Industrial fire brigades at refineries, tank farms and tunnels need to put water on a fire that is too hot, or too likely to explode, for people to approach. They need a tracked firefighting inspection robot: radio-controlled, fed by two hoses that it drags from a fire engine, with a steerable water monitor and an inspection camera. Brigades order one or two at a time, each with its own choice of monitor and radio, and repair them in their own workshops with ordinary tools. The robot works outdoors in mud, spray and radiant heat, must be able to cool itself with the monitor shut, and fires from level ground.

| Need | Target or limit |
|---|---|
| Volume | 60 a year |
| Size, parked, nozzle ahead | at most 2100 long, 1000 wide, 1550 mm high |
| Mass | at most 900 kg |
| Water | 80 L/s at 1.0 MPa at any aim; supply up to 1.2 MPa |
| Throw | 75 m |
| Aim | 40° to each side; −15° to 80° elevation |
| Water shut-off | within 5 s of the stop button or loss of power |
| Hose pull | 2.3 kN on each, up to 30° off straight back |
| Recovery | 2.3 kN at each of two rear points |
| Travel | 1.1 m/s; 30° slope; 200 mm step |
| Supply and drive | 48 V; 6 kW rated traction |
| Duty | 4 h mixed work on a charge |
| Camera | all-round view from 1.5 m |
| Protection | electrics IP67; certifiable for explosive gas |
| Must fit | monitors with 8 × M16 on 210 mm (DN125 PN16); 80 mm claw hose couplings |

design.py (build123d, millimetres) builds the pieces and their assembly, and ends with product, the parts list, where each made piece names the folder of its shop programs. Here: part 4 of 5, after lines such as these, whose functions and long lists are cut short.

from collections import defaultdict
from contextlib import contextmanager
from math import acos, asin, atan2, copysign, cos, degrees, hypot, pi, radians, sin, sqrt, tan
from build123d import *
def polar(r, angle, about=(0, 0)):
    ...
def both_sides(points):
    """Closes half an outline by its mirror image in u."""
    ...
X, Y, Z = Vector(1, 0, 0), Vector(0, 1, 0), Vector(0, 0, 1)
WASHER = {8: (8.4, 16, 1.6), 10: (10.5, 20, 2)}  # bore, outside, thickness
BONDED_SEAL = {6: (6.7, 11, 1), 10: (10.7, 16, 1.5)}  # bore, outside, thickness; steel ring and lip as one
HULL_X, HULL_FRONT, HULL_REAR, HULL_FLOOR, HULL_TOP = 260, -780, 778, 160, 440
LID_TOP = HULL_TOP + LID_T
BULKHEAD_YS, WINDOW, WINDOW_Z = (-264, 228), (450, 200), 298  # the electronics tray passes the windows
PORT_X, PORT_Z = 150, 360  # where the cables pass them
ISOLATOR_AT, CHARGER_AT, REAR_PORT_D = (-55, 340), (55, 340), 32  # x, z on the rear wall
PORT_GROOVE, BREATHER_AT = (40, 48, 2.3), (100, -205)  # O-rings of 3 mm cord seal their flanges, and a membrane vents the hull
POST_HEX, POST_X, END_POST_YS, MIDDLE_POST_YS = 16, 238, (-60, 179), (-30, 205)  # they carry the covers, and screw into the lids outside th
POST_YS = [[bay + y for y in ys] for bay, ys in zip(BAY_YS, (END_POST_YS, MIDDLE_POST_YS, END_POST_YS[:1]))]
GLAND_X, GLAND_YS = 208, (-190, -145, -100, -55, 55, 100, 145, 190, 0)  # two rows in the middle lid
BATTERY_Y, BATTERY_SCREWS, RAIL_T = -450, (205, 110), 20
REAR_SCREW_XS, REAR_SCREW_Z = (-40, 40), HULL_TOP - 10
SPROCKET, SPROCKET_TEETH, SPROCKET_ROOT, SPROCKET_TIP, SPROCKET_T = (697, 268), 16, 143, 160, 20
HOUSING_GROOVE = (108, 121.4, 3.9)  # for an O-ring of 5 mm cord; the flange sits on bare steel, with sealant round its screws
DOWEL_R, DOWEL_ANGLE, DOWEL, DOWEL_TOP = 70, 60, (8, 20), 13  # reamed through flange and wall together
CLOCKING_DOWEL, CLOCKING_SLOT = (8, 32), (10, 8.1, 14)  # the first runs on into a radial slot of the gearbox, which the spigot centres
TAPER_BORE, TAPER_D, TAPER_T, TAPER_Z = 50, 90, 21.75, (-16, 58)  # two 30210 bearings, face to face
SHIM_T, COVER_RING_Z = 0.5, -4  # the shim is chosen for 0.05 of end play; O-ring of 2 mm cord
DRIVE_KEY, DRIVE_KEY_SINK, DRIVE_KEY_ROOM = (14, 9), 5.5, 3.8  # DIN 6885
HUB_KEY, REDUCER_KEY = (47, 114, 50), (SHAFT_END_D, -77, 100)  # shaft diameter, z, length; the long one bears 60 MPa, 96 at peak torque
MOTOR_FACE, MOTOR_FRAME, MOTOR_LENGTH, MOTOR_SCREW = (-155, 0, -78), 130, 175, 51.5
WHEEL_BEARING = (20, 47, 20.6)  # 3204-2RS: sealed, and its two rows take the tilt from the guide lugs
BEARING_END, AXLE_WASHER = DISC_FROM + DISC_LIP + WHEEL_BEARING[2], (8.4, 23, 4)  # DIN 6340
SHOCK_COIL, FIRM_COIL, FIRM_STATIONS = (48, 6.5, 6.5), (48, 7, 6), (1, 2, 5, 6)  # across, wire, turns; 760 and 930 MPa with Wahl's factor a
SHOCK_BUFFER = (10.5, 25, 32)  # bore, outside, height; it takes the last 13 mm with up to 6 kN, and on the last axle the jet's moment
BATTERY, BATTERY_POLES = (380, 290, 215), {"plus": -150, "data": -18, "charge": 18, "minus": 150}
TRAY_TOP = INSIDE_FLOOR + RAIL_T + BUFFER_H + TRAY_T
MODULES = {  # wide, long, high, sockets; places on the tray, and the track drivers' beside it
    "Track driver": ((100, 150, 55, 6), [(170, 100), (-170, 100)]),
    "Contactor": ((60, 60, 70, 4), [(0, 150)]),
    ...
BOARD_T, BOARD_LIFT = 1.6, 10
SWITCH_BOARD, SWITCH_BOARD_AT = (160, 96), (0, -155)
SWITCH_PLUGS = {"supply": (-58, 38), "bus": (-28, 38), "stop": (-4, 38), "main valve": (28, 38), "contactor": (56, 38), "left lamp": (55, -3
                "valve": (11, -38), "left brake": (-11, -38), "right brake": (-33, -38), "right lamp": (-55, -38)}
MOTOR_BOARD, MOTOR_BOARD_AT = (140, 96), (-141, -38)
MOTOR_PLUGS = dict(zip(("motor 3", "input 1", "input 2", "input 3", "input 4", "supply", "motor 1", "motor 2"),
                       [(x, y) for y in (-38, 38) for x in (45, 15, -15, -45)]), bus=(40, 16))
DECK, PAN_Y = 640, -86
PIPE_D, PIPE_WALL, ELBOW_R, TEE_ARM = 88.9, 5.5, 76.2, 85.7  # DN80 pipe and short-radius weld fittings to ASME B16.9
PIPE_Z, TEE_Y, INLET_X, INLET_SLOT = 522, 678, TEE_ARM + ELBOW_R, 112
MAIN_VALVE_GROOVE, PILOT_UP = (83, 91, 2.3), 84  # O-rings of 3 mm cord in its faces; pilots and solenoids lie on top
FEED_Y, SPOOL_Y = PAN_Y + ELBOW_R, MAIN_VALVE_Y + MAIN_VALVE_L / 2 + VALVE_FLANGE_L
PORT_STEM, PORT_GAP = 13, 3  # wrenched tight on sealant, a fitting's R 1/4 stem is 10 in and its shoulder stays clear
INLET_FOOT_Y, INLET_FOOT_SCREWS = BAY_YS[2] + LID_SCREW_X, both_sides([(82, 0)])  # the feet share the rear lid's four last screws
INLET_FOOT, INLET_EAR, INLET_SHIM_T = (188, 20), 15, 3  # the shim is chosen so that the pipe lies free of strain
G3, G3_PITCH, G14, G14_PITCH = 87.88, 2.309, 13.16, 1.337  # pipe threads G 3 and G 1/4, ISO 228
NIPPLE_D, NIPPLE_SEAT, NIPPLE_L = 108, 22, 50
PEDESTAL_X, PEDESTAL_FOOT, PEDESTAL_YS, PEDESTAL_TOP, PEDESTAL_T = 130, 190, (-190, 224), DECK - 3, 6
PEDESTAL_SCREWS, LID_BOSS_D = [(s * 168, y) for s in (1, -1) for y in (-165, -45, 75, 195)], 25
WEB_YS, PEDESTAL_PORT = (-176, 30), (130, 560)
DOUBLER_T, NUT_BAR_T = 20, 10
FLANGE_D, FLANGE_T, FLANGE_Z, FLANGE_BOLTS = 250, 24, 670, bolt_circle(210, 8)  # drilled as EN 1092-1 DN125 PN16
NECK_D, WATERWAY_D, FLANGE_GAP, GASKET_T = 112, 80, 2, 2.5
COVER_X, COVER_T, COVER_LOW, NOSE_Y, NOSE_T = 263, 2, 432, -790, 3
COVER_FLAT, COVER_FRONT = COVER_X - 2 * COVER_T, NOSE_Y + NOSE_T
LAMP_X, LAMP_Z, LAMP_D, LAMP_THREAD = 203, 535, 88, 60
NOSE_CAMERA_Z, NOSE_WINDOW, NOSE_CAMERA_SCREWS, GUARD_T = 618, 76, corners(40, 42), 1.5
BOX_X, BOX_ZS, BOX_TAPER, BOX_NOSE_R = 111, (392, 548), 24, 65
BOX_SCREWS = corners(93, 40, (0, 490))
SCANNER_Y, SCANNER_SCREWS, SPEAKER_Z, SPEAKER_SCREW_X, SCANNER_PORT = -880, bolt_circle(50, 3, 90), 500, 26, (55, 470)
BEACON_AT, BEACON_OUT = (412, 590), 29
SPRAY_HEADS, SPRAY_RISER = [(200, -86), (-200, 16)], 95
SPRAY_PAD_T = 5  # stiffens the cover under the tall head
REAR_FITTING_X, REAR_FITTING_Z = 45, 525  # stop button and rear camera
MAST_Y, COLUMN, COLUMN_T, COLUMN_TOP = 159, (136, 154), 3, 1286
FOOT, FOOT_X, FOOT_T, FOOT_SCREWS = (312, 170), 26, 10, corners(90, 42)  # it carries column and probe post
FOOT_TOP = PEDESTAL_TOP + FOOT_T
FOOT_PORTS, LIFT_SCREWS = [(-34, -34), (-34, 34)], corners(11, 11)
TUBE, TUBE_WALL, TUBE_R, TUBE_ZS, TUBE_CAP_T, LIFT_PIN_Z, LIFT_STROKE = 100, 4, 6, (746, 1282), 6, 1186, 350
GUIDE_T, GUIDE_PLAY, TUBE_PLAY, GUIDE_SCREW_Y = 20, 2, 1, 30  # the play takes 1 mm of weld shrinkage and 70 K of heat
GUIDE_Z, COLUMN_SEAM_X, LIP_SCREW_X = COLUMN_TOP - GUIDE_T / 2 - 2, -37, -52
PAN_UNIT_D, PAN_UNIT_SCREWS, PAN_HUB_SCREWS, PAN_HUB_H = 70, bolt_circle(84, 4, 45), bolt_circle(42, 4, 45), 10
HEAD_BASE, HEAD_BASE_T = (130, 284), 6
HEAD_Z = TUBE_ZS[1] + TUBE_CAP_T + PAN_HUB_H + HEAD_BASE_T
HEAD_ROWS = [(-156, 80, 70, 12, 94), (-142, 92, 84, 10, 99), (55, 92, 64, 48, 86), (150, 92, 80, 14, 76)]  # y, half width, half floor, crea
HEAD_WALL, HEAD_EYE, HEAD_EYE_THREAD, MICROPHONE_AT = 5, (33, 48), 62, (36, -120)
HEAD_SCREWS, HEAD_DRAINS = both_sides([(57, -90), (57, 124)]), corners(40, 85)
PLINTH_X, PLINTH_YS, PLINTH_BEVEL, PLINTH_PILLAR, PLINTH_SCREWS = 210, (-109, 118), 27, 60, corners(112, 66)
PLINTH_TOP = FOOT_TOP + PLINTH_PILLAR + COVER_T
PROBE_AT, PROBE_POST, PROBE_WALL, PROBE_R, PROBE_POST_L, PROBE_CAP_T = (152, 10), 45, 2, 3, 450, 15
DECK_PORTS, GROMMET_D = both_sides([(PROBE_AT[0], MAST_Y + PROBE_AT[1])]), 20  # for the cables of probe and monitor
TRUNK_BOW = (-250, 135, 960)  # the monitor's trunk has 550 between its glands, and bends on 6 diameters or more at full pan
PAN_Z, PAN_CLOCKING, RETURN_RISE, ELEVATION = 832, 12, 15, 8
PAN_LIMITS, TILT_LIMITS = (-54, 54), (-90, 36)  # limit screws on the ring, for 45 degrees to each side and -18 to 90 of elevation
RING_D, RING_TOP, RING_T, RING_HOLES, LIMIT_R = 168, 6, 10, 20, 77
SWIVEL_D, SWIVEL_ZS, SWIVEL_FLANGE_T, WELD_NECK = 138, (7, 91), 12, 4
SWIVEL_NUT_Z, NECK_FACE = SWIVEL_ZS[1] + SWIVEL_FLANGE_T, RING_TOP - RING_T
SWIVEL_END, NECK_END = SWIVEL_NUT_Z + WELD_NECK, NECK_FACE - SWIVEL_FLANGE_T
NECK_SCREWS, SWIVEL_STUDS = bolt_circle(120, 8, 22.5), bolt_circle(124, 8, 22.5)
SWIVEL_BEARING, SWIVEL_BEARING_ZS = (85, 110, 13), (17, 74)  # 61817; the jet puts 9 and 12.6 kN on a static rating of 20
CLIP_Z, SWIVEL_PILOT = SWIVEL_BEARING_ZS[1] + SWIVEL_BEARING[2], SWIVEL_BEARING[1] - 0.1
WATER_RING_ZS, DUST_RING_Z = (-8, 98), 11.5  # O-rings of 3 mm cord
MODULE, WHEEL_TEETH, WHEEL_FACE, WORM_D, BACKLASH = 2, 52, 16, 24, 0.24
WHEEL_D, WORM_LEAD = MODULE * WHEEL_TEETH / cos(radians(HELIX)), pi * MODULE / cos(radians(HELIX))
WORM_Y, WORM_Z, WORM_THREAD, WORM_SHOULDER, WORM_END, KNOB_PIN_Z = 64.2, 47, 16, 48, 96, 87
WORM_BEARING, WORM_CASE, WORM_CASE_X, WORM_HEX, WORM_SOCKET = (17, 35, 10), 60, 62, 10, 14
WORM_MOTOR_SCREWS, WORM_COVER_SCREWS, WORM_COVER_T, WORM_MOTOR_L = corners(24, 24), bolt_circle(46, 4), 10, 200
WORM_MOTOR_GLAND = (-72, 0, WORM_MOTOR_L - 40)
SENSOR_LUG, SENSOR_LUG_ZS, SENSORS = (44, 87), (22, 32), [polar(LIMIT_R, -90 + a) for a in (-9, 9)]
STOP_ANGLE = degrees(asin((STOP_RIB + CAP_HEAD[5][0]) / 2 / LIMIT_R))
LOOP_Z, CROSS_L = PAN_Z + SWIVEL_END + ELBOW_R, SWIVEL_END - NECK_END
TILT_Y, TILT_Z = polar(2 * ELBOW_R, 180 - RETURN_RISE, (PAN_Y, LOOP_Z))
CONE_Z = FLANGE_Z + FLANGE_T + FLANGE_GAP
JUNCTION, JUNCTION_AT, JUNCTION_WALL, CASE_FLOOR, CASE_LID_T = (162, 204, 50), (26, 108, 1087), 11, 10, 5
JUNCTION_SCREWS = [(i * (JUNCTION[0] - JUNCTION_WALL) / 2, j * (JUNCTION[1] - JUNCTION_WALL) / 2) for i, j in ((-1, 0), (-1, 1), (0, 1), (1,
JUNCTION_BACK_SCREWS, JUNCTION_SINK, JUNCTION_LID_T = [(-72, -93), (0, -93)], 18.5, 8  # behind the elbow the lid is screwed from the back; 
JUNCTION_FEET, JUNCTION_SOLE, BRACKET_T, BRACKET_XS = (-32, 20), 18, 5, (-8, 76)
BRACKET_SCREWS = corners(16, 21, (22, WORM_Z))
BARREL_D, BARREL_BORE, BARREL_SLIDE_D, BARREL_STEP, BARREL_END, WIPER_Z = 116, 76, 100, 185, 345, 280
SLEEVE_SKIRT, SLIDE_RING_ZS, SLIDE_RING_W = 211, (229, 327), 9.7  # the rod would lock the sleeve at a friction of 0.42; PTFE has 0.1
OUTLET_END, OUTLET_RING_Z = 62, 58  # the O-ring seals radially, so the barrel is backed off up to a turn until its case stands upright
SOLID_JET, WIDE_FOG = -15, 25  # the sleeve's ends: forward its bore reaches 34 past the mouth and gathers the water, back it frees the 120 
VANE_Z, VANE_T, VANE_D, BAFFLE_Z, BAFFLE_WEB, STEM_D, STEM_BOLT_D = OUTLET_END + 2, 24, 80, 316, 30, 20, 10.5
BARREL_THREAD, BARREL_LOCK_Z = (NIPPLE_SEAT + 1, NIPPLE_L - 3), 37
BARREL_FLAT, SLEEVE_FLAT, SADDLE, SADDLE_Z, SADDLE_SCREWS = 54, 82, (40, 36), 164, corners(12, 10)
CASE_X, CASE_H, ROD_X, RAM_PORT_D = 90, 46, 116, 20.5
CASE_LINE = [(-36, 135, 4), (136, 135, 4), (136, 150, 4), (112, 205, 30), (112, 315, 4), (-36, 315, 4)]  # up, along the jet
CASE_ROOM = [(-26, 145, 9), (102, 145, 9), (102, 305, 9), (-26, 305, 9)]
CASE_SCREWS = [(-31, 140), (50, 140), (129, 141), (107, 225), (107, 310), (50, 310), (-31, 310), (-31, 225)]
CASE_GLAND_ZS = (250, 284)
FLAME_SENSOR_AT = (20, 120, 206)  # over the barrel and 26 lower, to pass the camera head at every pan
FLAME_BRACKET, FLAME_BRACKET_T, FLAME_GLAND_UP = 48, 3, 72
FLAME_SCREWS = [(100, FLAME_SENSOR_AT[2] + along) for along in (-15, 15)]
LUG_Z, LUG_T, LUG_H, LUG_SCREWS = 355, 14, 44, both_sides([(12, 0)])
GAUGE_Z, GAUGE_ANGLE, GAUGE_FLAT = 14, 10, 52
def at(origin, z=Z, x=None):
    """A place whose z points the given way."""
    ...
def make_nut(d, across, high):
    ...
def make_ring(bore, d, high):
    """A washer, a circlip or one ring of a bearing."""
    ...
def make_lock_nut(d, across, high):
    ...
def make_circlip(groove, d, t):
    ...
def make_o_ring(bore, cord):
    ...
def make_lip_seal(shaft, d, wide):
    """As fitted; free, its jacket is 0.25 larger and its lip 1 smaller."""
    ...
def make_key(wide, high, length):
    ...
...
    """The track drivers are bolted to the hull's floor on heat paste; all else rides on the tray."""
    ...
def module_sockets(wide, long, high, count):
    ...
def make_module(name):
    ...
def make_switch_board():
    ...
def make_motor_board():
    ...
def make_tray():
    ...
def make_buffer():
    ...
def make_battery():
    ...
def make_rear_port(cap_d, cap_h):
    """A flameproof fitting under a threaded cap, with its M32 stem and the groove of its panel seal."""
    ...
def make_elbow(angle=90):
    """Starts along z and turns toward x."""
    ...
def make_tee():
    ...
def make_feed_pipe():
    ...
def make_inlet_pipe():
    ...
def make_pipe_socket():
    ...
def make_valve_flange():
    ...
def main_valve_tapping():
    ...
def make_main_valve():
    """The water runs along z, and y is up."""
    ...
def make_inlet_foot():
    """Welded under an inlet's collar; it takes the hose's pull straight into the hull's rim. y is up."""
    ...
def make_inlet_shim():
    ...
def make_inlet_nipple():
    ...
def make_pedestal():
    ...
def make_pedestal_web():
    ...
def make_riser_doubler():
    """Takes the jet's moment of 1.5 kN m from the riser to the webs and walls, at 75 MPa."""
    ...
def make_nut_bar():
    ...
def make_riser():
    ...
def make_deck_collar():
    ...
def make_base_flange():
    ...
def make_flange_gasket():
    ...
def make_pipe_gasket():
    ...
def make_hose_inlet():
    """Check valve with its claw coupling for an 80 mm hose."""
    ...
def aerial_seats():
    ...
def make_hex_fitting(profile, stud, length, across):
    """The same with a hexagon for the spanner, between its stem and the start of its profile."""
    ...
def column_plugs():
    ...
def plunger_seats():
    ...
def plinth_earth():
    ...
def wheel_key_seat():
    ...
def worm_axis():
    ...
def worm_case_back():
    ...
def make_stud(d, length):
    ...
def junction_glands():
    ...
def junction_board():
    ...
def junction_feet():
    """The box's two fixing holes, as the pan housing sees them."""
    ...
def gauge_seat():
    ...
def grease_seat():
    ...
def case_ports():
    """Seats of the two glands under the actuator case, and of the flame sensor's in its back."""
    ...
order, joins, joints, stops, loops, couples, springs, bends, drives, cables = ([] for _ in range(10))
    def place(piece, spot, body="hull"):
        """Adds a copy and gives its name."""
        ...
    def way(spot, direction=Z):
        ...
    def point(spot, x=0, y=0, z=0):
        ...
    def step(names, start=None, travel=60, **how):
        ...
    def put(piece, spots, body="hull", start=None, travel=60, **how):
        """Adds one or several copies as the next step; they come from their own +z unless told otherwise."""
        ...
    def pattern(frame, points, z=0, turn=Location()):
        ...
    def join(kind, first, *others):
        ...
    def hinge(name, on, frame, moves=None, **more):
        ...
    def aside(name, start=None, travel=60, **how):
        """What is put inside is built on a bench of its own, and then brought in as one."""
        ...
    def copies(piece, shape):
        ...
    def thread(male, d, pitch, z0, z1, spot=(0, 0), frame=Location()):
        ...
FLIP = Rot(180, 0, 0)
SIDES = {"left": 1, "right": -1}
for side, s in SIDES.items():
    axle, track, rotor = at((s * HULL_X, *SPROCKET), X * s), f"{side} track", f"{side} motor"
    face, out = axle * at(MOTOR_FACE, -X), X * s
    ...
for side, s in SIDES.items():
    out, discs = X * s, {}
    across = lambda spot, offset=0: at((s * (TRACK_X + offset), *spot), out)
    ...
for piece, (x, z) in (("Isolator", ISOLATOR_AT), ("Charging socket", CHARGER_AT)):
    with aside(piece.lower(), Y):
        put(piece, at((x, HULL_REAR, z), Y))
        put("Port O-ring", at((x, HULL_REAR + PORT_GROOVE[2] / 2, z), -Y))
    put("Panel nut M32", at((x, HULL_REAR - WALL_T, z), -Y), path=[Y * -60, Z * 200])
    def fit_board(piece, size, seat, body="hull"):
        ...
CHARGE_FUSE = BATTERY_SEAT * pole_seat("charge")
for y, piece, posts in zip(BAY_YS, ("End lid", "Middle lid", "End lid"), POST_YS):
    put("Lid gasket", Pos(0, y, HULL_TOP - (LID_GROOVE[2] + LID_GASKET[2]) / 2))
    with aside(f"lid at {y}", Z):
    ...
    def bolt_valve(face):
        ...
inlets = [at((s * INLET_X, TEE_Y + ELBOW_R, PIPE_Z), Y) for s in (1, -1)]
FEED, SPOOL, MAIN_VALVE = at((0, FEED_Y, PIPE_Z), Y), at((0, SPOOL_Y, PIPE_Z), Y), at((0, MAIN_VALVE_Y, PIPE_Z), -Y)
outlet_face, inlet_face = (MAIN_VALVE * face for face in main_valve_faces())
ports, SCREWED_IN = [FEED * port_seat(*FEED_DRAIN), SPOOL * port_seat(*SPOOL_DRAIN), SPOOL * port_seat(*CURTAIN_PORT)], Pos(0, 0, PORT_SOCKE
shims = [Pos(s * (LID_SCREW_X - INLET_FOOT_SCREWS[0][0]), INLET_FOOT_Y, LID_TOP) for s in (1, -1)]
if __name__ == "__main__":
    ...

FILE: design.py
    with aside("pedestal", Z, 250):
        pedestal = put("Pedestal", Location())
        riser = put("Riser", Pos(0, PAN_Y, PEDESTAL_TOP))
        under = PEDESTAL_TOP - PEDESTAL_T
        doubler = put("Riser doubler", Pos(0, 0, under - DOUBLER_T), start=-Z, travel=200)
        collar = put("Deck collar", Pos(0, PAN_Y, DECK + 1))
        flange = put("Base flange", Pos(0, PAN_Y, FLANGE_Z))
        elbow = put("Elbow", at((0, FEED_Y, PIPE_Z), -Y, Z), start=-Z, travel=200)
        feed = put("Feed pipe", FEED, travel=300)
        join("weld", riser, pedestal, doubler, collar, flange, elbow)
        for y, s in zip(WEB_YS, (-1, 1)):
            join("weld", put("Pedestal web", at((0, y + PEDESTAL_T, 0), -Y), start=Y * s, travel=600), pedestal, doubler)
        join("weld", pedestal, doubler, *put("Nut bar", [Pos(x, MAST_Y, under - NUT_BAR_T) for x, _ in FOOT_SCREWS[:2]], start=-Z, travel=200))
        join("weld", feed, elbow, "Pedestal web-2", put("Pipe socket", ports[0], travel=30), put("Valve flange", outlet_face, start=Y))
        with aside("main valve", Y):
            put("Main valve", MAIN_VALVE)
            for face in (outlet_face, inlet_face):
                put("Valve O-ring", face * Pos(0, 0, -MAIN_VALVE_GROOVE[2] / 2))
        bolt_valve(outlet_face)
        with aside("manifold", Y):
            spool = put("Inlet pipe", SPOOL)
            join("weld", spool, *[put("Pipe socket", port) for port in ports[1:]], put("Valve flange", inlet_face, start=-Y))
            tee = put("Tee", Pos(0, TEE_Y, PIPE_Z), start=Y)
            join("weld", spool, tee)
            for s, inlet in zip((1, -1), inlets):
                elbow, nipple = put("Elbow", at((s * TEE_ARM, TEE_Y, PIPE_Z), X * s, Y)), put("Inlet nipple", inlet)
                join("weld", elbow, tee, nipple)
                join("weld", nipple, put("Inlet foot", at((s * INLET_X, INLET_FOOT_Y, LID_TOP + INLET_SHIM_T), -Y), start=-Z))
        bolt_valve(inlet_face)
        for port in ports[:2]:
            put("Drain valve", port * SCREWED_IN, travel=20)
        VALVE, TRANSMITTER = ports[2] * SCREWED_IN * Pos(0, 0, -4), MAIN_VALVE * main_valve_tapping() * Pos(0, 0, PORT_GAP)
        put("Curtain valve", VALVE)  # ahead of the main valve: the robot is cooled with the monitor shut off
        put("Pressure transmitter", TRANSMITTER)
    put("Cap screw M10x30", pattern(Location(), PEDESTAL_SCREWS, LID_TOP + PEDESTAL_T), travel=250)
    ears = [ear for shim in shims for ear in pattern(shim, INLET_FOOT_SCREWS, INLET_SHIM_T + INLET_EAR)]
    put("Washer M8", ears)
    put("Cap screw M8x40", [ear * Pos(0, 0, WASHER[8][2]) for ear in ears])
    put("Pipe gasket", [inlet * Pos(0, 0, NIPPLE_L + (FLANGE_GAP - GASKET_T) / 2) for inlet in inlets])
    put("Hose inlet", [inlet * Pos(0, 0, NIPPLE_SEAT) for inlet in inlets])
    REDUCING_VALVE = "in-line pilot-operated pressure-reducing water valve DN80, 16 bar, Kv 220, normally closed, shuts in 3 s, 6 and 10 bar by two Ex mb solenoids 24 V 8 W, with flameproof outlet pressure switch that opens above 0.5 bar"

    # ---- Covers (TIG seams, ground flush and painted afterwards); only the middle one needs the mast lifted off
    def fit_through(pieces, seat, nut, wall, body="hull"):
        """A fitting on a threaded stem, with its nut behind the wall. pieces: (name, place on the fitting)."""
        step([place(piece, seat * spot, body) for piece, spot in pieces], way(seat), 160)
        put(nut, seat * Pos(0, 0, -wall) * FLIP, body, travel=50)

    HERE, NOSE, REAR = Location(), at((0, NOSE_Y, 0), -Y), at((0, HULL_REAR + COVER_T, 0), Y, -X)
    BEHIND_NOSE, BEACON = NOSE * Pos(0, 0, -NOSE_T), at((COVER_X, *BEACON_AT), X)
    with aside("front cover", path=[Y * -180, Z * 400]):
        cover = put("Front cover", HERE)
        plate = put("Nose plate", BEHIND_NOSE)
        hood = put("Hood", HERE)
        join("weld", cover, plate, hood)
        join("weld", plate, hood)
        for seat in pattern(NOSE, both_sides([(LAMP_X, LAMP_Z)])):
            fit_through([("Headlight", HERE), ("Headlight lens", Pos(0, 0, 8))], seat, "Headlight nut", NOSE_T)
        eye = BEHIND_NOSE * Pos(0, NOSE_CAMERA_Z)
        step([place("Nose camera", eye), place("Nose camera window", eye * Pos(0, 0, -4))], path=[Y * 8, Z * -260])
        put("Camera guard", eye * Pos(0, 0, NOSE_T))
        put("Button screw M4x12", pattern(eye, NOSE_CAMERA_SCREWS, NOSE_T + GUARD_T))
        join("snap", plate, put("Nose grommet", NOSE * Pos(*SCANNER_PORT)))
        put("Speaker", NOSE * Pos(0, SPEAKER_Z))
        put("Cap screw M4x8", pattern(BEHIND_NOSE, both_sides([(SPEAKER_SCREW_X, SPEAKER_Z)]), turn=FLIP))
        with aside("nose box", -Y):
            box = put("Nose box", HERE)
            floor = put("Nose box floor", Pos(0, 0, BOX_ZS[0] - COVER_T), start=-Z)
            frame = put("Nose box frame", NOSE, start=Y)
            roof = put("Nose box roof", Pos(0, 0, BOX_ZS[1]))
            join("weld", box, floor, roof)
            join("weld", frame, floor, roof)
            put("Scanner", Pos(0, SCANNER_Y, BOX_ZS[0]), path=[Z * 20, Y * 160])
            put("Button screw M4x8", pattern(Pos(0, SCANNER_Y), SCANNER_SCREWS, BOX_ZS[0] - COVER_T, FLIP))
        put("Cap screw M5x10", pattern(BEHIND_NOSE, BOX_SCREWS, turn=FLIP))
        fit_through([("Spray head", HERE)], Pos(*SPRAY_HEADS[0], DECK), "Panel nut M16", COVER_T)
    with aside("middle cover", path=[Y * 110, Z * 400]):
        cover = put("Middle cover", HERE)
        join("weld", cover, put("Spray pad", Pos(*SPRAY_HEADS[1], DECK - COVER_T - SPRAY_PAD_T), start=-Z, travel=220))
        fit_through([("Tall spray head", HERE)], Pos(*SPRAY_HEADS[1], DECK), "Panel nut M16", COVER_T + SPRAY_PAD_T)
        join("snap", cover, put("Grommet", Pos(*DECK_PORTS[1], DECK), travel=20))
        fit_through([("Beacon", HERE), ("Beacon dome", at((0, 35, BEACON_OUT), Y))], BEACON, "Panel nut M16", COVER_T)
    with aside("rear cover", Z, 400):
        join("weld", put("Rear cover", HERE), put("Rear plate", REAR * Pos(0, 0, -COVER_T)))
        for piece, seat in zip(("Data aerial", "Video aerial"), aerial_seats()):
            fit_through([(piece, HERE)], seat, "Panel nut M16", COVER_T)
        fit_through([("Stop button", HERE), ("Stop button head", Pos(0, 0, 18))], REAR * Pos(-REAR_FITTING_X, REAR_FITTING_Z), "Panel nut M22", COVER_T)
        fit_through([("Rear camera", HERE)], REAR * Pos(REAR_FITTING_X, REAR_FITTING_Z), "Panel nut M22", COVER_T)
    put("Button screw M6x12", [Pos(s * POST_X, y, DECK) for ys in POST_YS for y in ys for s in (1, -1)])
    put("Button screw M6x12", pattern(REAR, [(x, REAR_SCREW_Z) for x in REAR_SCREW_XS]))
    HEADLIGHT, NOSE_CAMERA = "flameproof LED lamp 24 V 15 W, M60 x 1.5", "flameproof driving camera 12 V 3 W"
    ALARM, STOP = "flameproof sound and light alarm 24 V 3 W", "flameproof emergency stop switch, 22 mm, 2 NC"
    STEM = thread(True, 16, 1.5, 0, -14)

    # ---- Mast
    MAST = Pos(0, MAST_Y)
    level = lambda z: MAST * Pos(0, 0, z)

    def guide_screws(piece, x, z, body, sides=(1, -1)):
        for s in sides:
            put(piece, [at((s * x, MAST_Y + y, z), X * s) for y in (-GUIDE_SCREW_Y, GUIDE_SCREW_Y)], body)

    with aside("mast", Z, 100):
        foot = put("Mast foot", level(PEDESTAL_TOP))
        halves = [put(piece, level(FOOT_TOP) * Rot(0, 0, turn), travel=700) for piece, turn in (("Column half", 0), ("Column back", 180))]
        join("weld", foot, *halves)
        join("weld", *halves)
        post = put("Probe post", level(FOOT_TOP) * Pos(*PROBE_AT), start=X)
        join("weld", post, foot, put("Probe cap", level(FOOT_TOP + PROBE_POST_L) * Pos(*PROBE_AT), start=X))
        put("Gland", level(PEDESTAL_TOP) * Pos(*PROBE_AT) * FLIP)
        with aside("mast tube", Z, 700):
            tube = put("Mast tube", level(TUBE_ZS[0]), "mast")
            join("weld", tube, put("Tube cap", level(TUBE_ZS[1]), "mast"))
            put("Mast slider", level(TUBE_ZS[0]), "mast", -Z)
            for seat in plunger_seats():
                put("Spring plunger", level(TUBE_ZS[0]) * seat, "mast")
            guide_screws("Set screw M6x20", COLUMN[0] / 2 - COLUMN_T - GUIDE_PLAY - 1, TUBE_ZS[0] + GUIDE_T / 2, "mast")
            lift = step([place("Lift actuator", level(FOOT_TOP)), place("Lift rod", level(LIFT_PIN_Z), "mast")], -Z, 500)
            join("press", tube, put("Lift pin", at((-TUBE / 2, MAST_Y, LIFT_PIN_Z), X), "mast", travel=120))
        put("Cap screw M5x20", pattern(level(PEDESTAL_TOP), LIFT_SCREWS, turn=FLIP))
        put("Mast guide", level(GUIDE_Z - GUIDE_T / 2))
        guide_screws("Button screw M6x16", COLUMN[0] / 2, GUIDE_Z, "hull", [1])
    put("Cap screw M8x25", pattern(MAST, FOOT_SCREWS, FOOT_TOP))
    put("Plinth pillar", pattern(MAST, PLINTH_SCREWS, FOOT_TOP))
    with aside("plinth", Z, 700):
        put("Plinth", level(PLINTH_TOP))
        put("Button screw M4x8", level(PLINTH_TOP) * plinth_earth())
        fit_through([("Gland", HERE)], Pos(*DECK_PORTS[1], PLINTH_TOP), "Panel nut M16", COVER_T)
    put("Button screw M6x12", pattern(MAST, PLINTH_SCREWS, PLINTH_TOP))
    put("Button screw M4x8", at((LIP_SCREW_X, MAST_Y - COLUMN[1] / 2, GUIDE_Z), -Y))
    for seat in column_plugs():
        put("Button screw M4x8", level(FOOT_TOP) * seat)
    PROBE = level(FOOT_TOP + PROBE_POST_L + PROBE_CAP_T) * Pos(*PROBE_AT)
    put("Gas probe", PROBE)
    NECK, HEAD = level(TUBE_ZS[1] + TUBE_CAP_T), level(HEAD_Z)
    neck = step([place("Pan unit", NECK, "mast"), place("Pan unit hub", NECK, "head")], Z, 80)
    put("Cap screw M4x10", pattern(NECK, PAN_UNIT_SCREWS, 4), "mast")
    with aside("head base", Z):
        join("snap", put("Head base", level(HEAD_Z - HEAD_BASE_T), "head"), put("Head grommet", HEAD, "head"))
    put("Cap screw M4x12", pattern(HEAD, PAN_HUB_SCREWS), "head")
    put("Microphone", HEAD * Pos(*MICROPHONE_AT, -HEAD_BASE_T) * FLIP, "head")
    with aside("camera head", Z, 100):
        put("Head shell", HEAD, "head")
        HEAD_CAMERA = HEAD * at((0, HEAD_ROWS[0][0], 0), -Y) * Pos(*HEAD_EYE)
        step([place("Head camera", HEAD_CAMERA, "head"), place("Head camera window", HEAD_CAMERA * Pos(0, 0, 3), "head")], -Y, 150)
        put("Head camera nut", HEAD_CAMERA * Pos(0, 0, -HEAD_WALL) * FLIP, "head", path=[Y * 135, X * -HEAD_EYE[0], Z * -120])
    put("Cap screw M4x16", pattern(HEAD, HEAD_SCREWS, -HEAD_BASE_T, FLIP), "head")
    joints.append({"name": "mast lift", "type": "slide", "on": "hull", "moves": "mast", "at": point(MAST, z=COLUMN_TOP), "axis": Z, "range": [0, LIFT_STROKE]})
    stops.extend({"joint": "mast lift", "at": end, "between": lift[::-1]} for end in (0, LIFT_STROKE))
    hinge("camera pan", "mast", NECK, "head", range=[-180, 180])
    drives.append({"joint": "mast lift", "by": lift, "rated": 750, "peak": 1000, "speed": 20})
    drives.append({"joint": "camera pan", "by": neck, "rated": 3, "peak": 6, "speed": 60})
    LIFT = "flameproof in-line linear actuator 24 V, 750 N, 20 mm/s, stroke 350, self-locking, end switches, IP67"
    PAN_UNIT = "flameproof hollow rotary actuator 24 V, 3 N m, IP67, with absolute multi-turn encoder on two wires"  # it needs no homing
    DUAL_CAMERA = "flameproof zoom camera with thermal imager 12 V 6 W"

    # ---- Monitor
    PAN = Pos(0, PAN_Y, PAN_Z) * Rot(0, 0, PAN_CLOCKING)
    TILT = at((NECK_END - ELBOW_R, TILT_Y, TILT_Z), -X, Z)
    JET = Vector(0, *polar(1, 180 - ELEVATION))
    NOZZLE = at(Vector(0, TILT_Y, TILT_Z) + JET * ELBOW_R, JET)
    OUTLET = NOZZLE * Rot(0, 0, GAUGE_ANGLE)
    BOX, CASE = Pos(0, PAN_Y) * at(JUNCTION_AT, -Y), NOZZLE * at((CASE_X, 0, 0), X)

    def fit_nuts(frame, points, z, body, turn=HERE):
        for spot, seat in zip(points, pattern(frame, points, z, turn)):
            put("Lock nut M6", seat, body, path=[way(seat) * 11, way(frame, Vector(*spot).normalized()) * 20])

    def fit_swivel(name, frame, inner, limits):
        """A swivel on its neck flange: the spigot belongs to the body inner, the housing to the turret.

        The gear room is packed with grease; flange, cover and motor close it on anaerobic flange sealant.
        """
        on = lambda z: frame * Pos(0, 0, z)
        axis, shaft, worm = way(frame), frame * worm_axis(), f"{name} worm"
        with aside(f"{name} spigot", axis):
            spigot = put("Spigot", frame, inner)
            put("Water O-ring", on(WATER_RING_ZS[0]), inner, -axis)
            put("Dust O-ring", on(DUST_RING_Z), inner, travel=120)
        put("Sunk screw M6x30", pattern(frame, NECK_SCREWS, RING_TOP), inner, travel=130)
        fit_nuts(frame, NECK_SCREWS, NECK_END, inner, FLIP)
        dogs = put("Cap screw M5x10", pattern(frame, [polar(LIMIT_R, angle - 90) for angle in limits], RING_TOP), inner)  # sensed 3 degrees before each end
        housing = put("Swivel housing", frame, "turret", travel=120)
        for z in SWIVEL_BEARING_ZS:
            join("press", housing, step([place("Swivel bearing inner", on(z), inner), place("Swivel bearing outer", on(z), "turret")], axis, 120)[1])
            if z < WORM_Z:
                put("Wheel key", frame * wheel_key_seat(), inner, path=[way(frame, X) * 5, axis * 120])
                wheel = put("Worm wheel", frame, inner, travel=120)
        join("snap", spigot, put("Swivel circlip", on(CLIP_Z), inner))
        put("Water O-ring", on(WATER_RING_ZS[1]), inner)
        screw = put("Worm", shaft, worm, path=[way(shaft) * 45, way(shaft) * 100], lead=WORM_LEAD, at=shaft.position)
        for end in (shaft, shaft * FLIP):
            seat = end * Pos(0, 0, WORM_SHOULDER)
            rings = step([place("Worm bearing inner", seat, worm), place("Worm bearing outer", seat, "turret")], way(end))
            join("press", screw, rings[0])
        put("Worm shim", shaft * Pos(0, 0, WORM_SHOULDER + WORM_BEARING[2]), "turret")
        lid, face = shaft * Pos(0, 0, WORM_CASE_X), shaft * FLIP * Pos(0, 0, WORM_CASE_X)
        join("press", put("Worm cover", lid, "turret"), put("Worm seal", lid * Pos(0, 0, WORM_COVER_T) * FLIP, "turret", way(lid)))
        put("Cap screw M4x20", pattern(lid, WORM_COVER_SCREWS, WORM_COVER_T), "turret")
        put("Hand knob", shaft * Pos(0, 0, KNOB_PIN_Z), worm)
        join("press", screw, put("Knob pin", shaft * at((-12, 0, KNOB_PIN_Z), X), worm))
        motor = step([place("Worm motor", face, "turret"), place("Worm motor shaft", face, worm)], way(face))
        put("Cap screw M4x16", pattern(face, WORM_MOTOR_SCREWS, 8), "turret", travel=220)
        put("Proximity switch", pattern(frame, SENSORS, SENSOR_LUG_ZS[1]), "turret", travel=100)
        put("Stud M6x35", pattern(frame, SWIVEL_STUDS, SWIVEL_ZS[1] + 22), "turret")
        sense, pair = (1, ("turret", frame, "barrel")) if inner == "barrel" else (-1, ("hull", frame, "turret"))
        ends = [round(sense * (copysign(STOP_ANGLE, angle) - angle), 1) for angle in limits]
        hinge(name, *pair, range=sorted(ends))
        stops.extend({"joint": name, "at": end, "between": [dog, housing]} for end, dog in zip(ends, dogs))
        hinge(worm, "turret", shaft)
        couples.append({"follows": worm, "drive": name, "ratio": sense * WHEEL_TEETH, "between": [screw, wheel]})
        # 5 N m x 52 x 0.45 at 6 A, less a margin; peak at the board's limit of 8 A; nozzle and seals ask 62 N m. The worm and the shorted motor hold
        drives.append({"joint": name, "by": motor, "rated": 100, "peak": 150, "speed": 24})
        return face

    def close_case(case, frame, body, **how):
        put(f"{case} gasket", frame * Pos(0, 0, -0.1), body, **how)
        put(f"{case} lid", frame * Pos(0, 0, 1), body, **how)
        return frame * Pos(0, 0, 1)

    put("Flange gasket", Pos(0, PAN_Y, CONE_Z - (FLANGE_GAP + GASKET_T) / 2))
    with aside("monitor", path=[Z * 30, Y * -400]):
        flange, cone = put("Base flange", Pos(0, PAN_Y, CONE_Z)), put("Monitor cone", Pos(0, PAN_Y, CONE_Z))
        join("weld", cone, flange, put("Neck flange", PAN))
        PAN_MOTOR = fit_swivel("monitor pan", PAN, "hull", PAN_LIMITS)
        with aside("loop", Z):
            flange, elbow = put("Swivel flange", PAN, "turret"), put("Elbow", at(point(PAN, z=SWIVEL_END), Z, -X), "turret")
            pipe = put("Cross pipe", at((-ELBOW_R, PAN_Y, LOOP_Z), -X), "turret")
            bend = put("Return bend", at((-ELBOW_R - CROSS_L, PAN_Y, LOOP_Z), -X, (0, *polar(1, 180 - RETURN_RISE))), "turret")
            join("weld", elbow, flange, pipe)
            join("weld", bend, pipe, put("Swivel flange", TILT, "turret", X, 30))
        fit_nuts(PAN, SWIVEL_STUDS, SWIVEL_NUT_Z, "turret")
        with aside("tilt swivel", path=[X * 45, Y * -250]):
            flange, elbow = put("Neck flange", TILT, "barrel"), put("Elbow", at((-ELBOW_R, TILT_Y, TILT_Z), X, JET), "barrel")
            join("weld", elbow, flange, put("Outlet nipple", OUTLET, "barrel"))
            TILT_MOTOR = fit_swivel("monitor tilt", TILT, "barrel", TILT_LIMITS)
        fit_nuts(TILT, SWIVEL_STUDS, SWIVEL_NUT_Z, "turret")
        with aside("junction box", way(PAN, Y), 100):
            put("Junction box", BOX, "turret")
            fit_board("Motor board", MOTOR_BOARD, BOX * junction_board(), "turret")
            for seat in junction_glands():
                put("Gland", BOX * seat, "turret")
            put("Junction bracket", PAN, "turret", -Z)
            put("Cap screw M6x16", [PAN * foot * Pos(0, 0, BRACKET_T) for foot in junction_feet()], "turret")
        put("Cap screw M5x14", pattern(PAN * worm_case_back(), BRACKET_SCREWS, -BRACKET_T, FLIP), "turret")
        along = lambda z: NOZZLE * Pos(0, 0, z)
        put("Water O-ring", along(OUTLET_RING_Z), "barrel")
        with aside("nozzle barrel", JET):
            barrel = put("Nozzle barrel", NOZZLE, "barrel")
            with aside("stem", -JET, 320):
                join("press", barrel, put("Vane ring", along(VANE_Z), "barrel"))
                put("Baffle stem", along(VANE_Z + VANE_T), "barrel")
                put("Cap screw M10x40", along(VANE_Z) * FLIP, "barrel")
            put("Baffle", along(BAFFLE_Z), "barrel")
            put("Cap screw M10x50", along(BAFFLE_Z + BAFFLE_WEB), "barrel", travel=80)
            put("Sleeve O-ring", along(WIPER_Z), "barrel", travel=100)
            put("Slide ring", [along(z) for z in SLIDE_RING_ZS], "barrel", in_place="wound")  # tape, cut to length and laid round its groove
        lock = NOZZLE * at((-G3 / 2, 0, BARREL_LOCK_Z), -X)
        step([place("Barrel lock screw", lock, "barrel"), place("Barrel lock tip", lock, "barrel")], way(lock), 20)
        put("Bonded seal M10", OUTLET * gauge_seat(), "barrel")
        put("Pressure gauge", OUTLET * gauge_seat() * Pos(0, 0, BONDED_SEAL[10][2]), "barrel")
        put("Nozzle sleeve", NOZZLE, "sleeve", travel=130)
        put("Grease nipple", NOZZLE * grease_seat(), "sleeve")
        put("Saddle", NOZZLE * at((BARREL_FLAT, 0, SADDLE_Z), X), "barrel")
        RAM = NOZZLE * at((ROD_X, 0, CASE_ROOM[-1][1]), Z, Y)
        with aside("actuator case", X):
            put("Actuator case", CASE, "barrel")
            ram = step([place("Sleeve actuator", RAM, "barrel"), place("Sleeve rod", RAM, "sleeve")], path=[JET * -55, X * 60])
            put("Actuator nut", RAM * Pos(0, 0, CASE_LINE[-1][1] - CASE_ROOM[-1][1]), "barrel", travel=100)
        put("Bonded seal M6", pattern(CASE * Pos(0, SADDLE_Z), SADDLE_SCREWS, CASE_FLOOR), "barrel")
        put("Cap screw M6x55", pattern(CASE * Pos(0, SADDLE_Z), SADDLE_SCREWS, CASE_FLOOR + BONDED_SEAL[6][2]), "barrel", travel=110)
        lug = NOZZLE * at((SLEEVE_FLAT, 0, LUG_Z + LUG_T / 2), X)
        put("Sleeve lug", lug, "sleeve")
        put("Cap screw M5x55", pattern(lug, LUG_SCREWS, LUG_H), "sleeve", travel=80)
        put("Cap screw M6x25", NOZZLE * Pos(ROD_X, 0, LUG_Z + LUG_T), "sleeve")
        for seat in case_ports():
            put("Gland", CASE * seat, "barrel", travel=20)
        put("Sensor bracket", NOZZLE, "barrel", way(NOZZLE, Y))
        put("Cap screw M4x8", pattern(CASE, FLAME_SCREWS, -FLAME_BRACKET_T, FLIP), "barrel", travel=110)
        fit_through([("Flame sensor", HERE)], NOZZLE * at(FLAME_SENSOR_AT, Y), "Panel nut M16", FLAME_BRACKET_T, "barrel")
        put("Cap screw M4x16", pattern(close_case("Actuator", CASE * Pos(0, 0, CASE_H), "barrel"), CASE_SCREWS, CASE_LID_T), "barrel")
    for spot in FLANGE_BOLTS:
        put("Hex bolt M16x65", Pos(0, PAN_Y) * Pos(*spot, CONE_Z + FLANGE_T), travel=68)
        put("Nut M16", Pos(0, PAN_Y) * Pos(*spot, FLANGE_Z) * FLIP, path=[Z * -15, X * ((145 if spot[0] > -1 else -145) - spot[0])])
    lid = close_case("Junction", BOX * Pos(0, 0, JUNCTION[2]), "turret", path=[Y * -2, Z * 220])  # once trunk and leads are plugged in
    put("Cap screw M4x20", pattern(lid, JUNCTION_SCREWS, JUNCTION_LID_T), "turret")
    put("Cap screw M4x40", pattern(BOX, JUNCTION_BACK_SCREWS, JUNCTION_SINK, FLIP), "turret")
    joints.append({"name": "nozzle sleeve", "type": "slide", "on": "barrel", "moves": "sleeve", "at": point(NOZZLE, z=WIPER_Z), "axis": -JET, "range": [SOLID_JET, WIDE_FOG]})
    stops.extend({"joint": "nozzle sleeve", "at": end, "between": ram[::-1]} for end in (SOLID_JET, WIDE_FOG))
    drives.append({"joint": "nozzle sleeve", "by": ram, "rated": 500, "peak": 800, "speed": 5})
    WORM_MOTOR = "flameproof planetary gear motor 24 V 150 W, 210 rpm, 5 N m, encoder, 10 mm hexagon shaft"
    THRUST_PAIR = "angular contact ball bearing 7003 AC, 17 x 35 x 10, 25 degrees"
    BARREL_LOCK = "set screw with brass tip M6 x 12, socket 3"
    SLEEVE_RAM, THIN_BEARING = "miniature linear actuator 24 V, 500 N, stroke 40, self-locking, end switches", "ball bearing 61817-2RS, 85 x 110 x 13"

    # ---- Cables and hoses
    # A cable holds all its cores and ends in a plug; plugs, ties and the two-hole insert of the tilt sensors' gland are left out
    def cable(d, bend=5, finish="black rubber", **runs):
        """runs: for each body the corners of the cable's way, which are rounded to bend diameters. Between two bodies it hangs free."""
        through = []
        for body, run in runs.items():
            spots = [Vector(p) for p in run]
            moves = [b - a for a, b in zip(spots, spots[1:])]
            legs = [0, *[bend * d * tan(radians(u.get_angle(v)) / 2) + 1 for u, v in zip(moves, moves[1:])], 0]
            room = [1, *[min(1, move.length / max(a + b, 1)) for move, a, b in zip(moves, legs, legs[1:])], 1]
            legs = [leg * min(before, after) for leg, before, after in zip(legs, room, room[1:])]
            for spot, move, a, b in zip(spots, moves, legs, legs[1:]):
                heading = move.normalized()
                ends = [a, move.length - b]
                through += [[body, spot + heading * s, heading] for s in (ends if ends[1] - ends[0] > 1 else ends[1:] if a else ends[:1])]
        cables.append({"d": d, "finish": finish, "through": through})

    def sockets(piece, copy=0):
        size = MODULES[piece][0]
        return [point(module_seats(piece)[copy], *spot, size[2] + 8) for spot in module_sockets(*size)]

    def plugs(seat, spots):
        return {name: point(seat, *spot, BOARD_LIFT + BOARD_T + 1) for name, spot in spots.items()}

    def rise(spot, z):
        return [spot, Vector(spot.X, spot.Y, z)]

    def link(d, a, b, z, **look):
        cable(d, hull=[*rise(a, z), *rise(b, z)[::-1]], **look)

    def outward(socket, z, s, row, top):
        """From a socket in the middle bay through a gland of the lid, and up to the height top."""
        return [*rise(socket, z), *rise(Vector(s * GLAND_X, GLAND_YS[row], z), top)]

    def pole(name):
        return [(BATTERY_POLES[name], y, PORT_Z) for y in (BATTERY_Y + BATTERY[1] / 2 + 4, BULKHEAD_YS[0] + 50)]

    RED, ORANGE, GREY = ({"finish": f"{colour} plastic"} for colour in ("red", "orange", "grey"))
    fuses, contactor, converter, breaker, controller, barrier, radio, video = map(sockets, (
        "Fuse block", "Contactor", "Converter", "Circuit breaker", "Main controller", "Safety barrier", "Data radio", "Video unit"))
    switched, mast_board = plugs(Pos(*SWITCH_BOARD_AT, TRAY_TOP), SWITCH_PLUGS), plugs(Pos(*MOTOR_BOARD_AT, TRAY_TOP), MOTOR_PLUGS)
    rear_port = lambda x, z, y=600: [(x, y, z), (x, HULL_REAR - 45, z)]
    cable(12, hull=[*pole("plus"), (-20, 170, PORT_Z + 10), (-20, 300, PORT_Z + 10), *rear_port(ISOLATOR_AT[0], ISOLATOR_AT[1] + 8)], **RED)
    cable(12, hull=[*rise(fuses[1], PORT_Z - 18), (-5, 200, PORT_Z - 18), (-5, 300, PORT_Z - 18), *rear_port(ISOLATOR_AT[0], ISOLATOR_AT[1] - 8)], **RED)
    cable(12, hull=[*pole("minus"), *rise(fuses[0], PORT_Z)[::-1]])
    second_pole = lambda up, y: rear_port(ISOLATOR_AT[0] + 11, ISOLATOR_AT[1] + up, y)
    cable(6, hull=[point(CHARGE_FUSE, z=30), point(CHARGE_FUSE, z=150), (18, 0, 400), (18, 200, PORT_Z + 12), (18, 300, PORT_Z + 12), *second_pole(4, 620)], **RED)
    cable(6, hull=[*second_pole(-4, 680)[::-1], *rear_port(CHARGER_AT[0] - 7, CHARGER_AT[1], 680)], **RED)
    cable(6, hull=[*rise(fuses[0] + X * 5, PORT_Z + 15), (46, 300, PORT_Z + 15), *rear_port(CHARGER_AT[0] + 7, CHARGER_AT[1])])
    cable(6, hull=[*pole("data"), *rise(controller[1], PORT_Z)[::-1]], **GREY)
    link(12, fuses[3], contactor[2], 345, **RED)
    link(8, fuses[2], converter[7], 320)
    link(8, converter[6], breaker[0], 312)
    for k, (side, s) in enumerate(SIDES.items()):
        driver, motor_x, motor_y = sockets("Track driver", k), s * (HULL_X + MOTOR_FACE[2]), SPROCKET[0] + MOTOR_FACE[0] - MOTOR_LENGTH
        port = lambda x, z: [(s * (PORT_X + x), BULKHEAD_YS[1] + y, PORT_Z + z) for y in (-25, 35)]
        link(12, contactor[k], driver[5 - k], 340, **RED)
        link(12, fuses[4 + k], driver[1 - k], 325)
        cable(14, hull=[*rise(driver[2 + k], PORT_Z + 22), *port(5, 22), (motor_x, motor_y + 40, PORT_Z + 30), (motor_x, motor_y + 40, SPROCKET[1] + MOTOR_FRAME / 2)], **ORANGE)
        cable(6, hull=[*rise(driver[4 + k], PORT_Z - 12), *port(18, -12), (motor_x, BULKHEAD_YS[1] + 35, SPROCKET[1]), (motor_x, motor_y - 74, SPROCKET[1])], **GREY)
        cable(5, hull=[*rise(switched[f"{side} brake"], PORT_Z - 5), *port(-20, -5), (motor_x, motor_y - 24, PORT_Z - 5), (motor_x, motor_y - 24, SPROCKET[1] + 59)])
        link(5, controller[10 + k], driver[k], 305, **GREY)

    for plug, end, z in (("contactor", contactor[3], 375), ("bus", mast_board["bus"], 280), ("bus", breaker[1] + Y * 5, 332)):
        link(4, switched[plug] + X * 4, end, z)
    for a, b, z in ((converter[5], controller[8], 295), (converter[1], switched["supply"], 300), (converter[3], mast_board["supply"], 310),
                    (converter[0], radio[1], 292), (converter[2], video[4], 318)):
        link(6, a, b, z)
    for a, b, z in ((controller[3], switched["bus"], 290), (controller[7], mast_board["bus"] - X * 5, 292), (controller[0], radio[1] + Y * 4, 285),
                    (controller[9], barrier[1], 298), (controller[5], video[5], 296)):
        link(5, a, b, z, **GREY)
    for side, s in SIDES.items():
        cable(6, hull=[*outward(switched[f"{side} lamp"], 330, s, 0, LAMP_Z), (s * 175, -280, LAMP_Z), (s * 175, -660, LAMP_Z),
                       (s * LAMP_X, -710, LAMP_Z), (s * LAMP_X, NOSE_Y + 38, LAMP_Z)])
    cable(5, hull=[*outward(controller[2], 335, 1, 1, 500), (160, -300, 500), (SCANNER_PORT[0], -700, SCANNER_PORT[1]), (SCANNER_PORT[0], -820, SCANNER_PORT[1]),
                   (15, SCANNER_Y + 10, BOX_ZS[0] + 92), (15, SCANNER_Y + 10, BOX_ZS[0] + 66)], **GREY)
    cable(5, hull=[*outward(controller[4], 342, 1, 2, 518), (150, -260, 518), (0, -700, SPEAKER_Z), (0, NOSE_Y, SPEAKER_Z)])
    cable(6, hull=[*outward(barrier[0], 410, 1, 4, 545), (*DECK_PORTS[0], 545), point(PROBE, z=-14)], finish="blue plastic")
    cable(5, hull=[*outward(barrier[0] - Y * 5, 404, -1, 8, PIPE_Z), (-186, 60, PIPE_Z), (-186, TRANSMITTER.position.Y, PIPE_Z), point(TRANSMITTER, z=60)], finish="blue plastic")
    cable(5, hull=[*outward(switched["beacon"], 395, 1, 5, BEACON_AT[1]), (170, 260, BEACON_AT[1]), (170, *BEACON_AT), point(BEACON, z=-14)])
    cable(5, hull=[*outward(switched["valve"], 402, 1, 6, 615), (160, 255, 615), *rise(point(VALVE, 0, 58, 26), 615)[::-1]])
    pilots = point(MAIN_VALVE, 55, PILOT_UP)
    cable(6, hull=[*outward(switched["main valve"], 384, 1, 8, pilots.Z), (182, 70, pilots.Z), (182, pilots.Y, pilots.Z), pilots])
    for socket, seat, s in zip((radio[0], video[3]), aerial_seats(), (1, -1)):
        cable(5, hull=[*outward(socket, 388, s, 7, 520), (s * GLAND_X, 600, 520), point(seat, z=-55), point(seat, z=-14)])
    cable(6, hull=[*outward(video[1], 345, -1, 1, 570), (-165, -300, 570), (0, -630, NOSE_CAMERA_Z - 13), (0, COVER_FRONT + 80, NOSE_CAMERA_Z - 13)], **GREY)
    for socket, row, x, stem in ((switched["stop"], 5, REAR_FITTING_X, 30), (video[2], 6, -REAR_FITTING_X, 14)):
        cable(5, hull=[*outward(socket, 365 + 6 * row, -1, row, 505), (-105 - 13 * row, 260, 505), (x - 130, 420, 466), (x, 620, 466), (x, 731, 466),
                       (x, 731, REAR_FITTING_Z), (x, HULL_REAR + COVER_T - stem, REAR_FITTING_Z)])
    ahead = 255 - VALVE.position.Y
    for spot, lane in zip(SPRAY_HEADS, ([(160, 255, PIPE_Z - 8), (160, 0, 570)], [point(VALVE, ahead, 72, 26), (-172, 255, PIPE_Z + 72), (-178, 100, 570)])):
        outlet = -8 if spot[0] > 0 else 8
        cable(8, hull=[point(VALVE, -34, outlet, 26), point(VALVE, ahead, outlet, 26), *lane, (*spot, 570), (*spot, DECK - 24)], finish="blue plastic")

    # Up the mast: two coiled cables wind round the lift actuator
    COIL_CORNER, COIL_ZS, COIL_QUARTERS = 48, (720, 1110), 28
    into_mast = lambda y, z, foot: [(-PEDESTAL_X - 30, 4 * y, z), (-PEDESTAL_X - 30, PEDESTAL_PORT[0] + y, z), (20 - PEDESTAL_X, PEDESTAL_PORT[0] + y, z), point(MAST, *foot, z)]
    coil = lambda lead: [point(MAST, *polar(COIL_CORNER, 315 + 90 * k), COIL_ZS[0] + lead + k * (COIL_ZS[1] - COIL_ZS[0]) / COIL_QUARTERS) for k in range(COIL_QUARTERS)]
    cable(6, hull=[*outward(mast_board["motor 1"], 350, -1, 4, 540), *into_mast(15, 540, FOOT_PORTS[1]), point(MAST, *FOOT_PORTS[1], 690), point(MAST, -16, 16, 690)])
    for socket, row, y, z, lead in ((mast_board["motor 2"], 3, 0, 555, 0), (video[0], 2, -15, 570, 22)):
        side, turns = (1 if lead else -1), coil(lead)
        foot = (FOOT_PORTS[0][0] - 4 * side, FOOT_PORTS[0][1])
        runs = {"hull": [*outward(socket, 338, -1, row, z), *into_mast(y, z, foot), point(MAST, *foot, COIL_ZS[0] + lead - 25), *turns[:14], (turns[13] + turns[14]) / 2],
                "mast": [(turns[14] + turns[15]) / 2, *turns[15:], point(MAST, 20, -30, COIL_ZS[1] + lead + 15), point(NECK, 20, -24, -55)]}
        if lead:
            runs["mast"][-2:] = [point(MAST, 0, -30, LIFT_PIN_Z - 40), point(MAST, 0, -22, LIFT_PIN_Z), point(NECK, 0, -4, -62), point(NECK, 0, -4, -50)]
            runs["head"] = [point(HEAD, z=-10), point(HEAD, z=HEAD_EYE[1]), point(HEAD, -14, 70, HEAD_EYE[1]), point(HEAD, HEAD_EYE[0], 70, HEAD_EYE[1]),
                            point(HEAD_CAMERA, z=-130)]
        cable(6, 6, **runs)
    cable(3, head=[point(HEAD, *MICROPHONE_AT, z) for z in (4, HEAD_EYE[1] - 29)])

    # Monitor: a trunk from the plinth to the junction box, and loops from there
    box_board = plugs(BOX * junction_board(), MOTOR_PLUGS)

    def from_box(plug, reach):
        seat, terminal = BOX * junction_glands()[list(MOTOR_PLUGS).index(plug)], box_board[plug] - Y * 3.5
        return [terminal, terminal + way(seat) * 10, point(seat, z=-17), point(seat, z=reach)]

    cable(10, hull=[*outward(breaker[1], 400, 1, 3, 510), (160, -10, 490), (160, 260, 468), (-152, 260, 468), (*DECK_PORTS[1], 500), (*DECK_PORTS[1], 800), TRUNK_BOW],
          turret=from_box("supply", 30)[::-1])
    link(4, controller[6], breaker[1] - Y * 5, 292, **GREY)
    for k, plug in enumerate(("motor 3", "input 1", "input 2", "input 3")):
        start, lane = from_box(plug, 53), PAN_Y + 9 * k  # they turn forward at once, and so pass the mast's column at full pan
        arch = [*start, *rise(Vector(start[-1].X, lane, start[-1].Z), 950), (78, lane, 962), (62, lane, 1100 + 8 * k), (-12 + 9 * k, -135 - 2 * k, 1095 + 8 * k)]
        if k < 2:
            seat = CASE * case_ports()[1 - k]
            cable(7, 9, turret=[*arch, (-16 + 9 * k, -172, 985)], barrel=[point(seat, z=26), point(seat, z=-8 if k else CASE_LINE[0][0] + 12)])
        else:
            cable(6, 9, turret=[*arch, point(PAN, *SENSORS[k - 2], 150), point(PAN, *SENSORS[k - 2], SENSOR_LUG_ZS[1] + 26)])
    x, up, z = FLAME_SENSOR_AT
    cable(4, barrel=[point(NOZZLE, *p) for p in ((ROD_X, -28, CASE_GLAND_ZS[0]), (ROD_X, -19, CASE_GLAND_ZS[0]), (ROD_X, -19, z), (ROD_X, FLAME_GLAND_UP, z),
                                                 (x, FLAME_GLAND_UP, z), (x, up - 10, z))])
    motor_lead = lambda face, reach: [point(face * Pos(-reach, 0, 0), *WORM_MOTOR_GLAND), point(face, *WORM_MOTOR_GLAND)]
    cable(7, 9, turret=[*from_box("motor 2", 60), (-115, -10, 940), (-120, -98, 935), (-135, -98, 780), (-135, -165, 715), (-135, -300, 775), *motor_lead(TILT_MOTOR, 45)])
    cable(7, 9, turret=[*from_box("motor 1", 72), (-127, -10, 948), (-132, -108, 943), (-148, -108, 790), (-160, -175, 735), (-195, -215, 800), *motor_lead(PAN_MOTOR, 60)])
    for k, spot in enumerate(SENSORS):
        lane = point(TILT, z=85 + 6 * k).X
        cable(4, turret=[*[p + Z * (4 * k - 2) for p in from_box("input 4", 70)], (lane, -40, 1072), (lane, -145, 1078), (lane, -145, 965),
                         (lane, TILT_Y + spot[1], 965), point(TILT, *spot, 85 + 6 * k), point(TILT, *spot, SENSOR_LUG_ZS[1] + 26)])

    assembly = Compound(children=[
        *copies("Hull belly", make_hull_belly()),  # Hull belly
        *copies("Hull side", make_hull_side()),  # Hull side
        *copies("Hull rim", make_hull_rim()),  # Hull rim
        *copies("Bulkhead", make_bulkhead()),  # Bulkhead
        *copies("Tow eye", make_tow_eye()),  # Tow eye
        *copies("Battery rail", make_battery_rail()),  # Battery rail
        *copies("Ballast rib", make_ballast_rib()),  # Ballast rib
        *copies("Ballast plate", make_ballast_plate()),  # Ballast plate
        *copies("Tray pad", make_tray_pad()),  # Tray pad
        *copies("Hull standoff", make_hull_standoff()),  # Hull standoff
        *copies("Bearing housing", make_bearing_housing()),  # Bearing housing
        *copies("Seal cover", make_seal_cover()),  # Seal cover
        *copies("Drive shaft", make_drive_shaft()),  # Drive shaft
        *copies("Sprocket hub", make_sprocket_hub()),  # Sprocket hub
        *copies("Sprocket", make_sprocket()),  # Sprocket
        *copies("End plate", make_end_plate()),  # End plate
        *copies("Taper cup", make_taper_cup()),  # Taper cup
        *copies("Taper cone", make_taper_cone()),  # Taper cone
        *copies("Bearing shim", make_ring(70, TAPER_D - 0.1, SHIM_T)),  # Bearing shim
        *copies("Cover O-ring", make_o_ring(TAPER_D - 3, 2)),  # Cover O-ring
        *copies("Housing O-ring", make_o_ring(HOUSING_GROOVE[0], 5)),  # Housing O-ring
        *copies("Bonded seal M10", make_ring(*BONDED_SEAL[10])),  # Bonded seal M10
        *copies("Axle seal", make_lip_seal(TAPER_BORE, 72, 8)),  # Axle seal
        *copies("Drive key", make_key(*DRIVE_KEY, HUB_KEY[2])),  # Drive key
        *copies("Reducer key", make_key(*DRIVE_KEY, REDUCER_KEY[2])),  # Reducer key
        *copies("Dowel 8x32", make_dowel(*CLOCKING_DOWEL)),  # Dowel 8x32
        *copies("Dowel 8x20", make_dowel(*DOWEL)),  # Dowel 8x20
        *copies("Reducer case", make_reducer_case()),  # Reducer case
        *copies("Reducer output", make_reducer_output()),  # Reducer output
        *copies("Reducer input", make_reducer_input()),  # Reducer input
        *copies("Track motor stator", make_track_motor_stator()),  # Track motor stator
        *copies("Track motor rotor", make_track_motor_rotor()),  # Track motor rotor
        *copies("Track motor brake", make_track_motor_brake()),  # Track motor brake
        *copies("Track motor encoder", make_track_motor_encoder()),  # Track motor encoder
        *copies("Side plate", make_side_plate()),  # Side plate
        *copies("Inner plate", make_inner_plate()),  # Inner plate
        *copies("Pivot pin", make_pivot_pin()),  # Pivot pin
        *copies("Swing arm", make_swing_arm()),  # Swing arm
        *copies("Front arm", make_front_arm()),  # Front arm
        *copies("Arm boss", make_arm_boss()),  # Arm boss
        *copies("Road axle", make_road_axle()),  # Road axle
        *copies("Roller axle", make_roller_axle()),  # Roller axle
        *copies("Axle spacer", make_axle_spacer()),  # Axle spacer
        *copies("Eye sleeve", make_eye_sleeve()),  # Eye sleeve
        *copies("Road disc", make_road_disc()),  # Road disc
        *copies("Roller disc", make_roller_disc()),  # Roller disc
        *copies("Idler disc", make_idler_disc()),  # Idler disc
        *copies("Hub cap", make_hub_cap()),  # Hub cap
        *copies("Idler yoke", make_idler_yoke()),  # Idler yoke
        *copies("Nut block", make_nut_block()),  # Nut block
        *copies("Arm bush", make_arm_bush()),  # Arm bush
        *copies("Shock bush", make_shock_bush()),  # Shock bush
        *copies("Wheel bearing inner", make_ring(WHEEL_BEARING[0], 28.6, WHEEL_BEARING[2])),  # Wheel bearing inner
        *copies("Wheel bearing outer", make_ring(28.7, *WHEEL_BEARING[1:])),  # Wheel bearing outer
        *copies("Wheel circlip", make_circlip(19, 25, 1.2)),  # Wheel circlip
        *copies("Axle washer", make_ring(*AXLE_WASHER)),  # Axle washer
        *copies("Shock body", make_shock_body()),  # Shock body
        *copies("Shock rod", make_shock_rod()),  # Shock rod
        *copies("Shock spring", make_shock_spring(*SHOCK_COIL)),  # Shock spring
        *copies("Shock buffer", make_ring(*SHOCK_BUFFER)),  # Shock buffer
        *copies("Firm shock body", make_shock_body()),  # Firm shock body
        *copies("Firm shock rod", make_shock_rod()),  # Firm shock rod
        *copies("Firm shock spring", make_shock_spring(*FIRM_COIL)),  # Firm shock spring
        *copies("Firm shock buffer", make_ring(*SHOCK_BUFFER)),  # Firm shock buffer
        *copies("Shock pin", make_shoulder_screw()),  # Shock pin
        *copies("Thin nut M16", make_nut(16, 24, 8)),  # Thin nut M16
        *copies("Lock nut M10", make_lock_nut(10, 16, 8.4)),  # Lock nut M10
        *copies("Washer M8", make_ring(*WASHER[8])),  # Washer M8
        *copies("Washer M10", make_ring(*WASHER[10])),  # Washer M10
        *copies("Track", make_track()),  # Track
        *copies("End lid", make_end_lid()),  # End lid
        *copies("Middle lid", make_middle_lid()),  # Middle lid
        *copies("Lid boss", make_lid_boss()),  # Lid boss
        *copies("Lid gasket", make_lid_gasket()),  # Lid gasket
        *copies("Cover post", make_cover_post()),  # Cover post
        *copies("Stud M8x25", make_stud(8, 25)),  # Stud M8x25
        *copies("Tray", make_tray()),  # Tray
        *copies("Switch board", make_switch_board()),  # Switch board
        *copies("Motor board", make_motor_board()),  # Motor board
        *copies("Battery", make_battery()),  # Battery
        *copies("Charge fuse", make_hex_fitting([(20, 8), (20, 24, 2), (10, 24), (10, 30)], 8, 10, 21)),  # Charge fuse
        *copies("Isolator", make_rear_port(56, 34)),  # Isolator
        *copies("Charging socket", make_rear_port(48, 26)),  # Charging socket
        *copies("Panel nut M32", make_nut(REAR_PORT_D, 41, 6)),  # Panel nut M32
        *copies("Port O-ring", make_o_ring(PORT_GROOVE[0], 3)),  # Port O-ring
        *copies("Tray buffer", make_buffer()),  # Tray buffer
        *copies("Track driver", make_module("Track driver")),  # Track driver
        *copies("Contactor", make_module("Contactor")),  # Contactor
        *copies("Fuse block", make_module("Fuse block")),  # Fuse block
        *copies("Safety barrier", make_module("Safety barrier")),  # Safety barrier
        *copies("Converter", make_module("Converter")),  # Converter
        *copies("Circuit breaker", make_module("Circuit breaker")),  # Circuit breaker
        *copies("Main controller", make_module("Main controller")),  # Main controller
        *copies("Data radio", make_module("Data radio")),  # Data radio
        *copies("Video unit", make_module("Video unit")),  # Video unit
        *copies("Board standoff", make_standoff(3, 5.5, BOARD_LIFT, 5)),  # Board standoff
        *copies("Weld stud M6x12", make_stud(6, 12)),  # Weld stud M6x12
        *copies("Gland", make_gland(16, 10)),  # Gland
        *copies("Breather", make_hex_fitting([(18, 6), (18, 14, 2)], 16, 9, 19)),  # Breather
        *copies("Pedestal", make_pedestal()),  # Pedestal
        *copies("Pedestal web", make_pedestal_web()),  # Pedestal web
        *copies("Riser doubler", make_riser_doubler()),  # Riser doubler
        *copies("Nut bar", make_nut_bar()),  # Nut bar
        *copies("Riser", make_riser()),  # Riser
        *copies("Deck collar", make_deck_collar()),  # Deck collar
        *copies("Base flange", make_base_flange()),  # Base flange
        *copies("Feed pipe", make_feed_pipe()),  # Feed pipe
        *copies("Inlet pipe", make_inlet_pipe()),  # Inlet pipe
        *copies("Pipe socket", make_pipe_socket()),  # Pipe socket
        *copies("Valve flange", make_valve_flange()),  # Valve flange
        *copies("Inlet nipple", make_inlet_nipple()),  # Inlet nipple
        *copies("Inlet foot", make_inlet_foot()),  # Inlet foot
        *copies("Inlet shim", make_inlet_shim()),  # Inlet shim
        *copies("Flange gasket", make_flange_gasket()),  # Flange gasket
        *copies("Pipe gasket", make_pipe_gasket()),  # Pipe gasket
        *copies("Elbow", make_elbow()),  # Elbow
        *copies("Tee", make_tee()),  # Tee
        *copies("Hose inlet", make_hose_inlet()),  # Hose inlet
        *copies("Main valve", make_main_valve()),  # Main valve
        *copies("Valve O-ring", make_o_ring(MAIN_VALVE_GROOVE[1] - 6, 3)),  # Valve O-ring
        *copies("Drain valve", make_hex_fitting([(17, 8), (17, 16), (12, 22)], G14, PORT_STEM, 19)),  # Drain valve
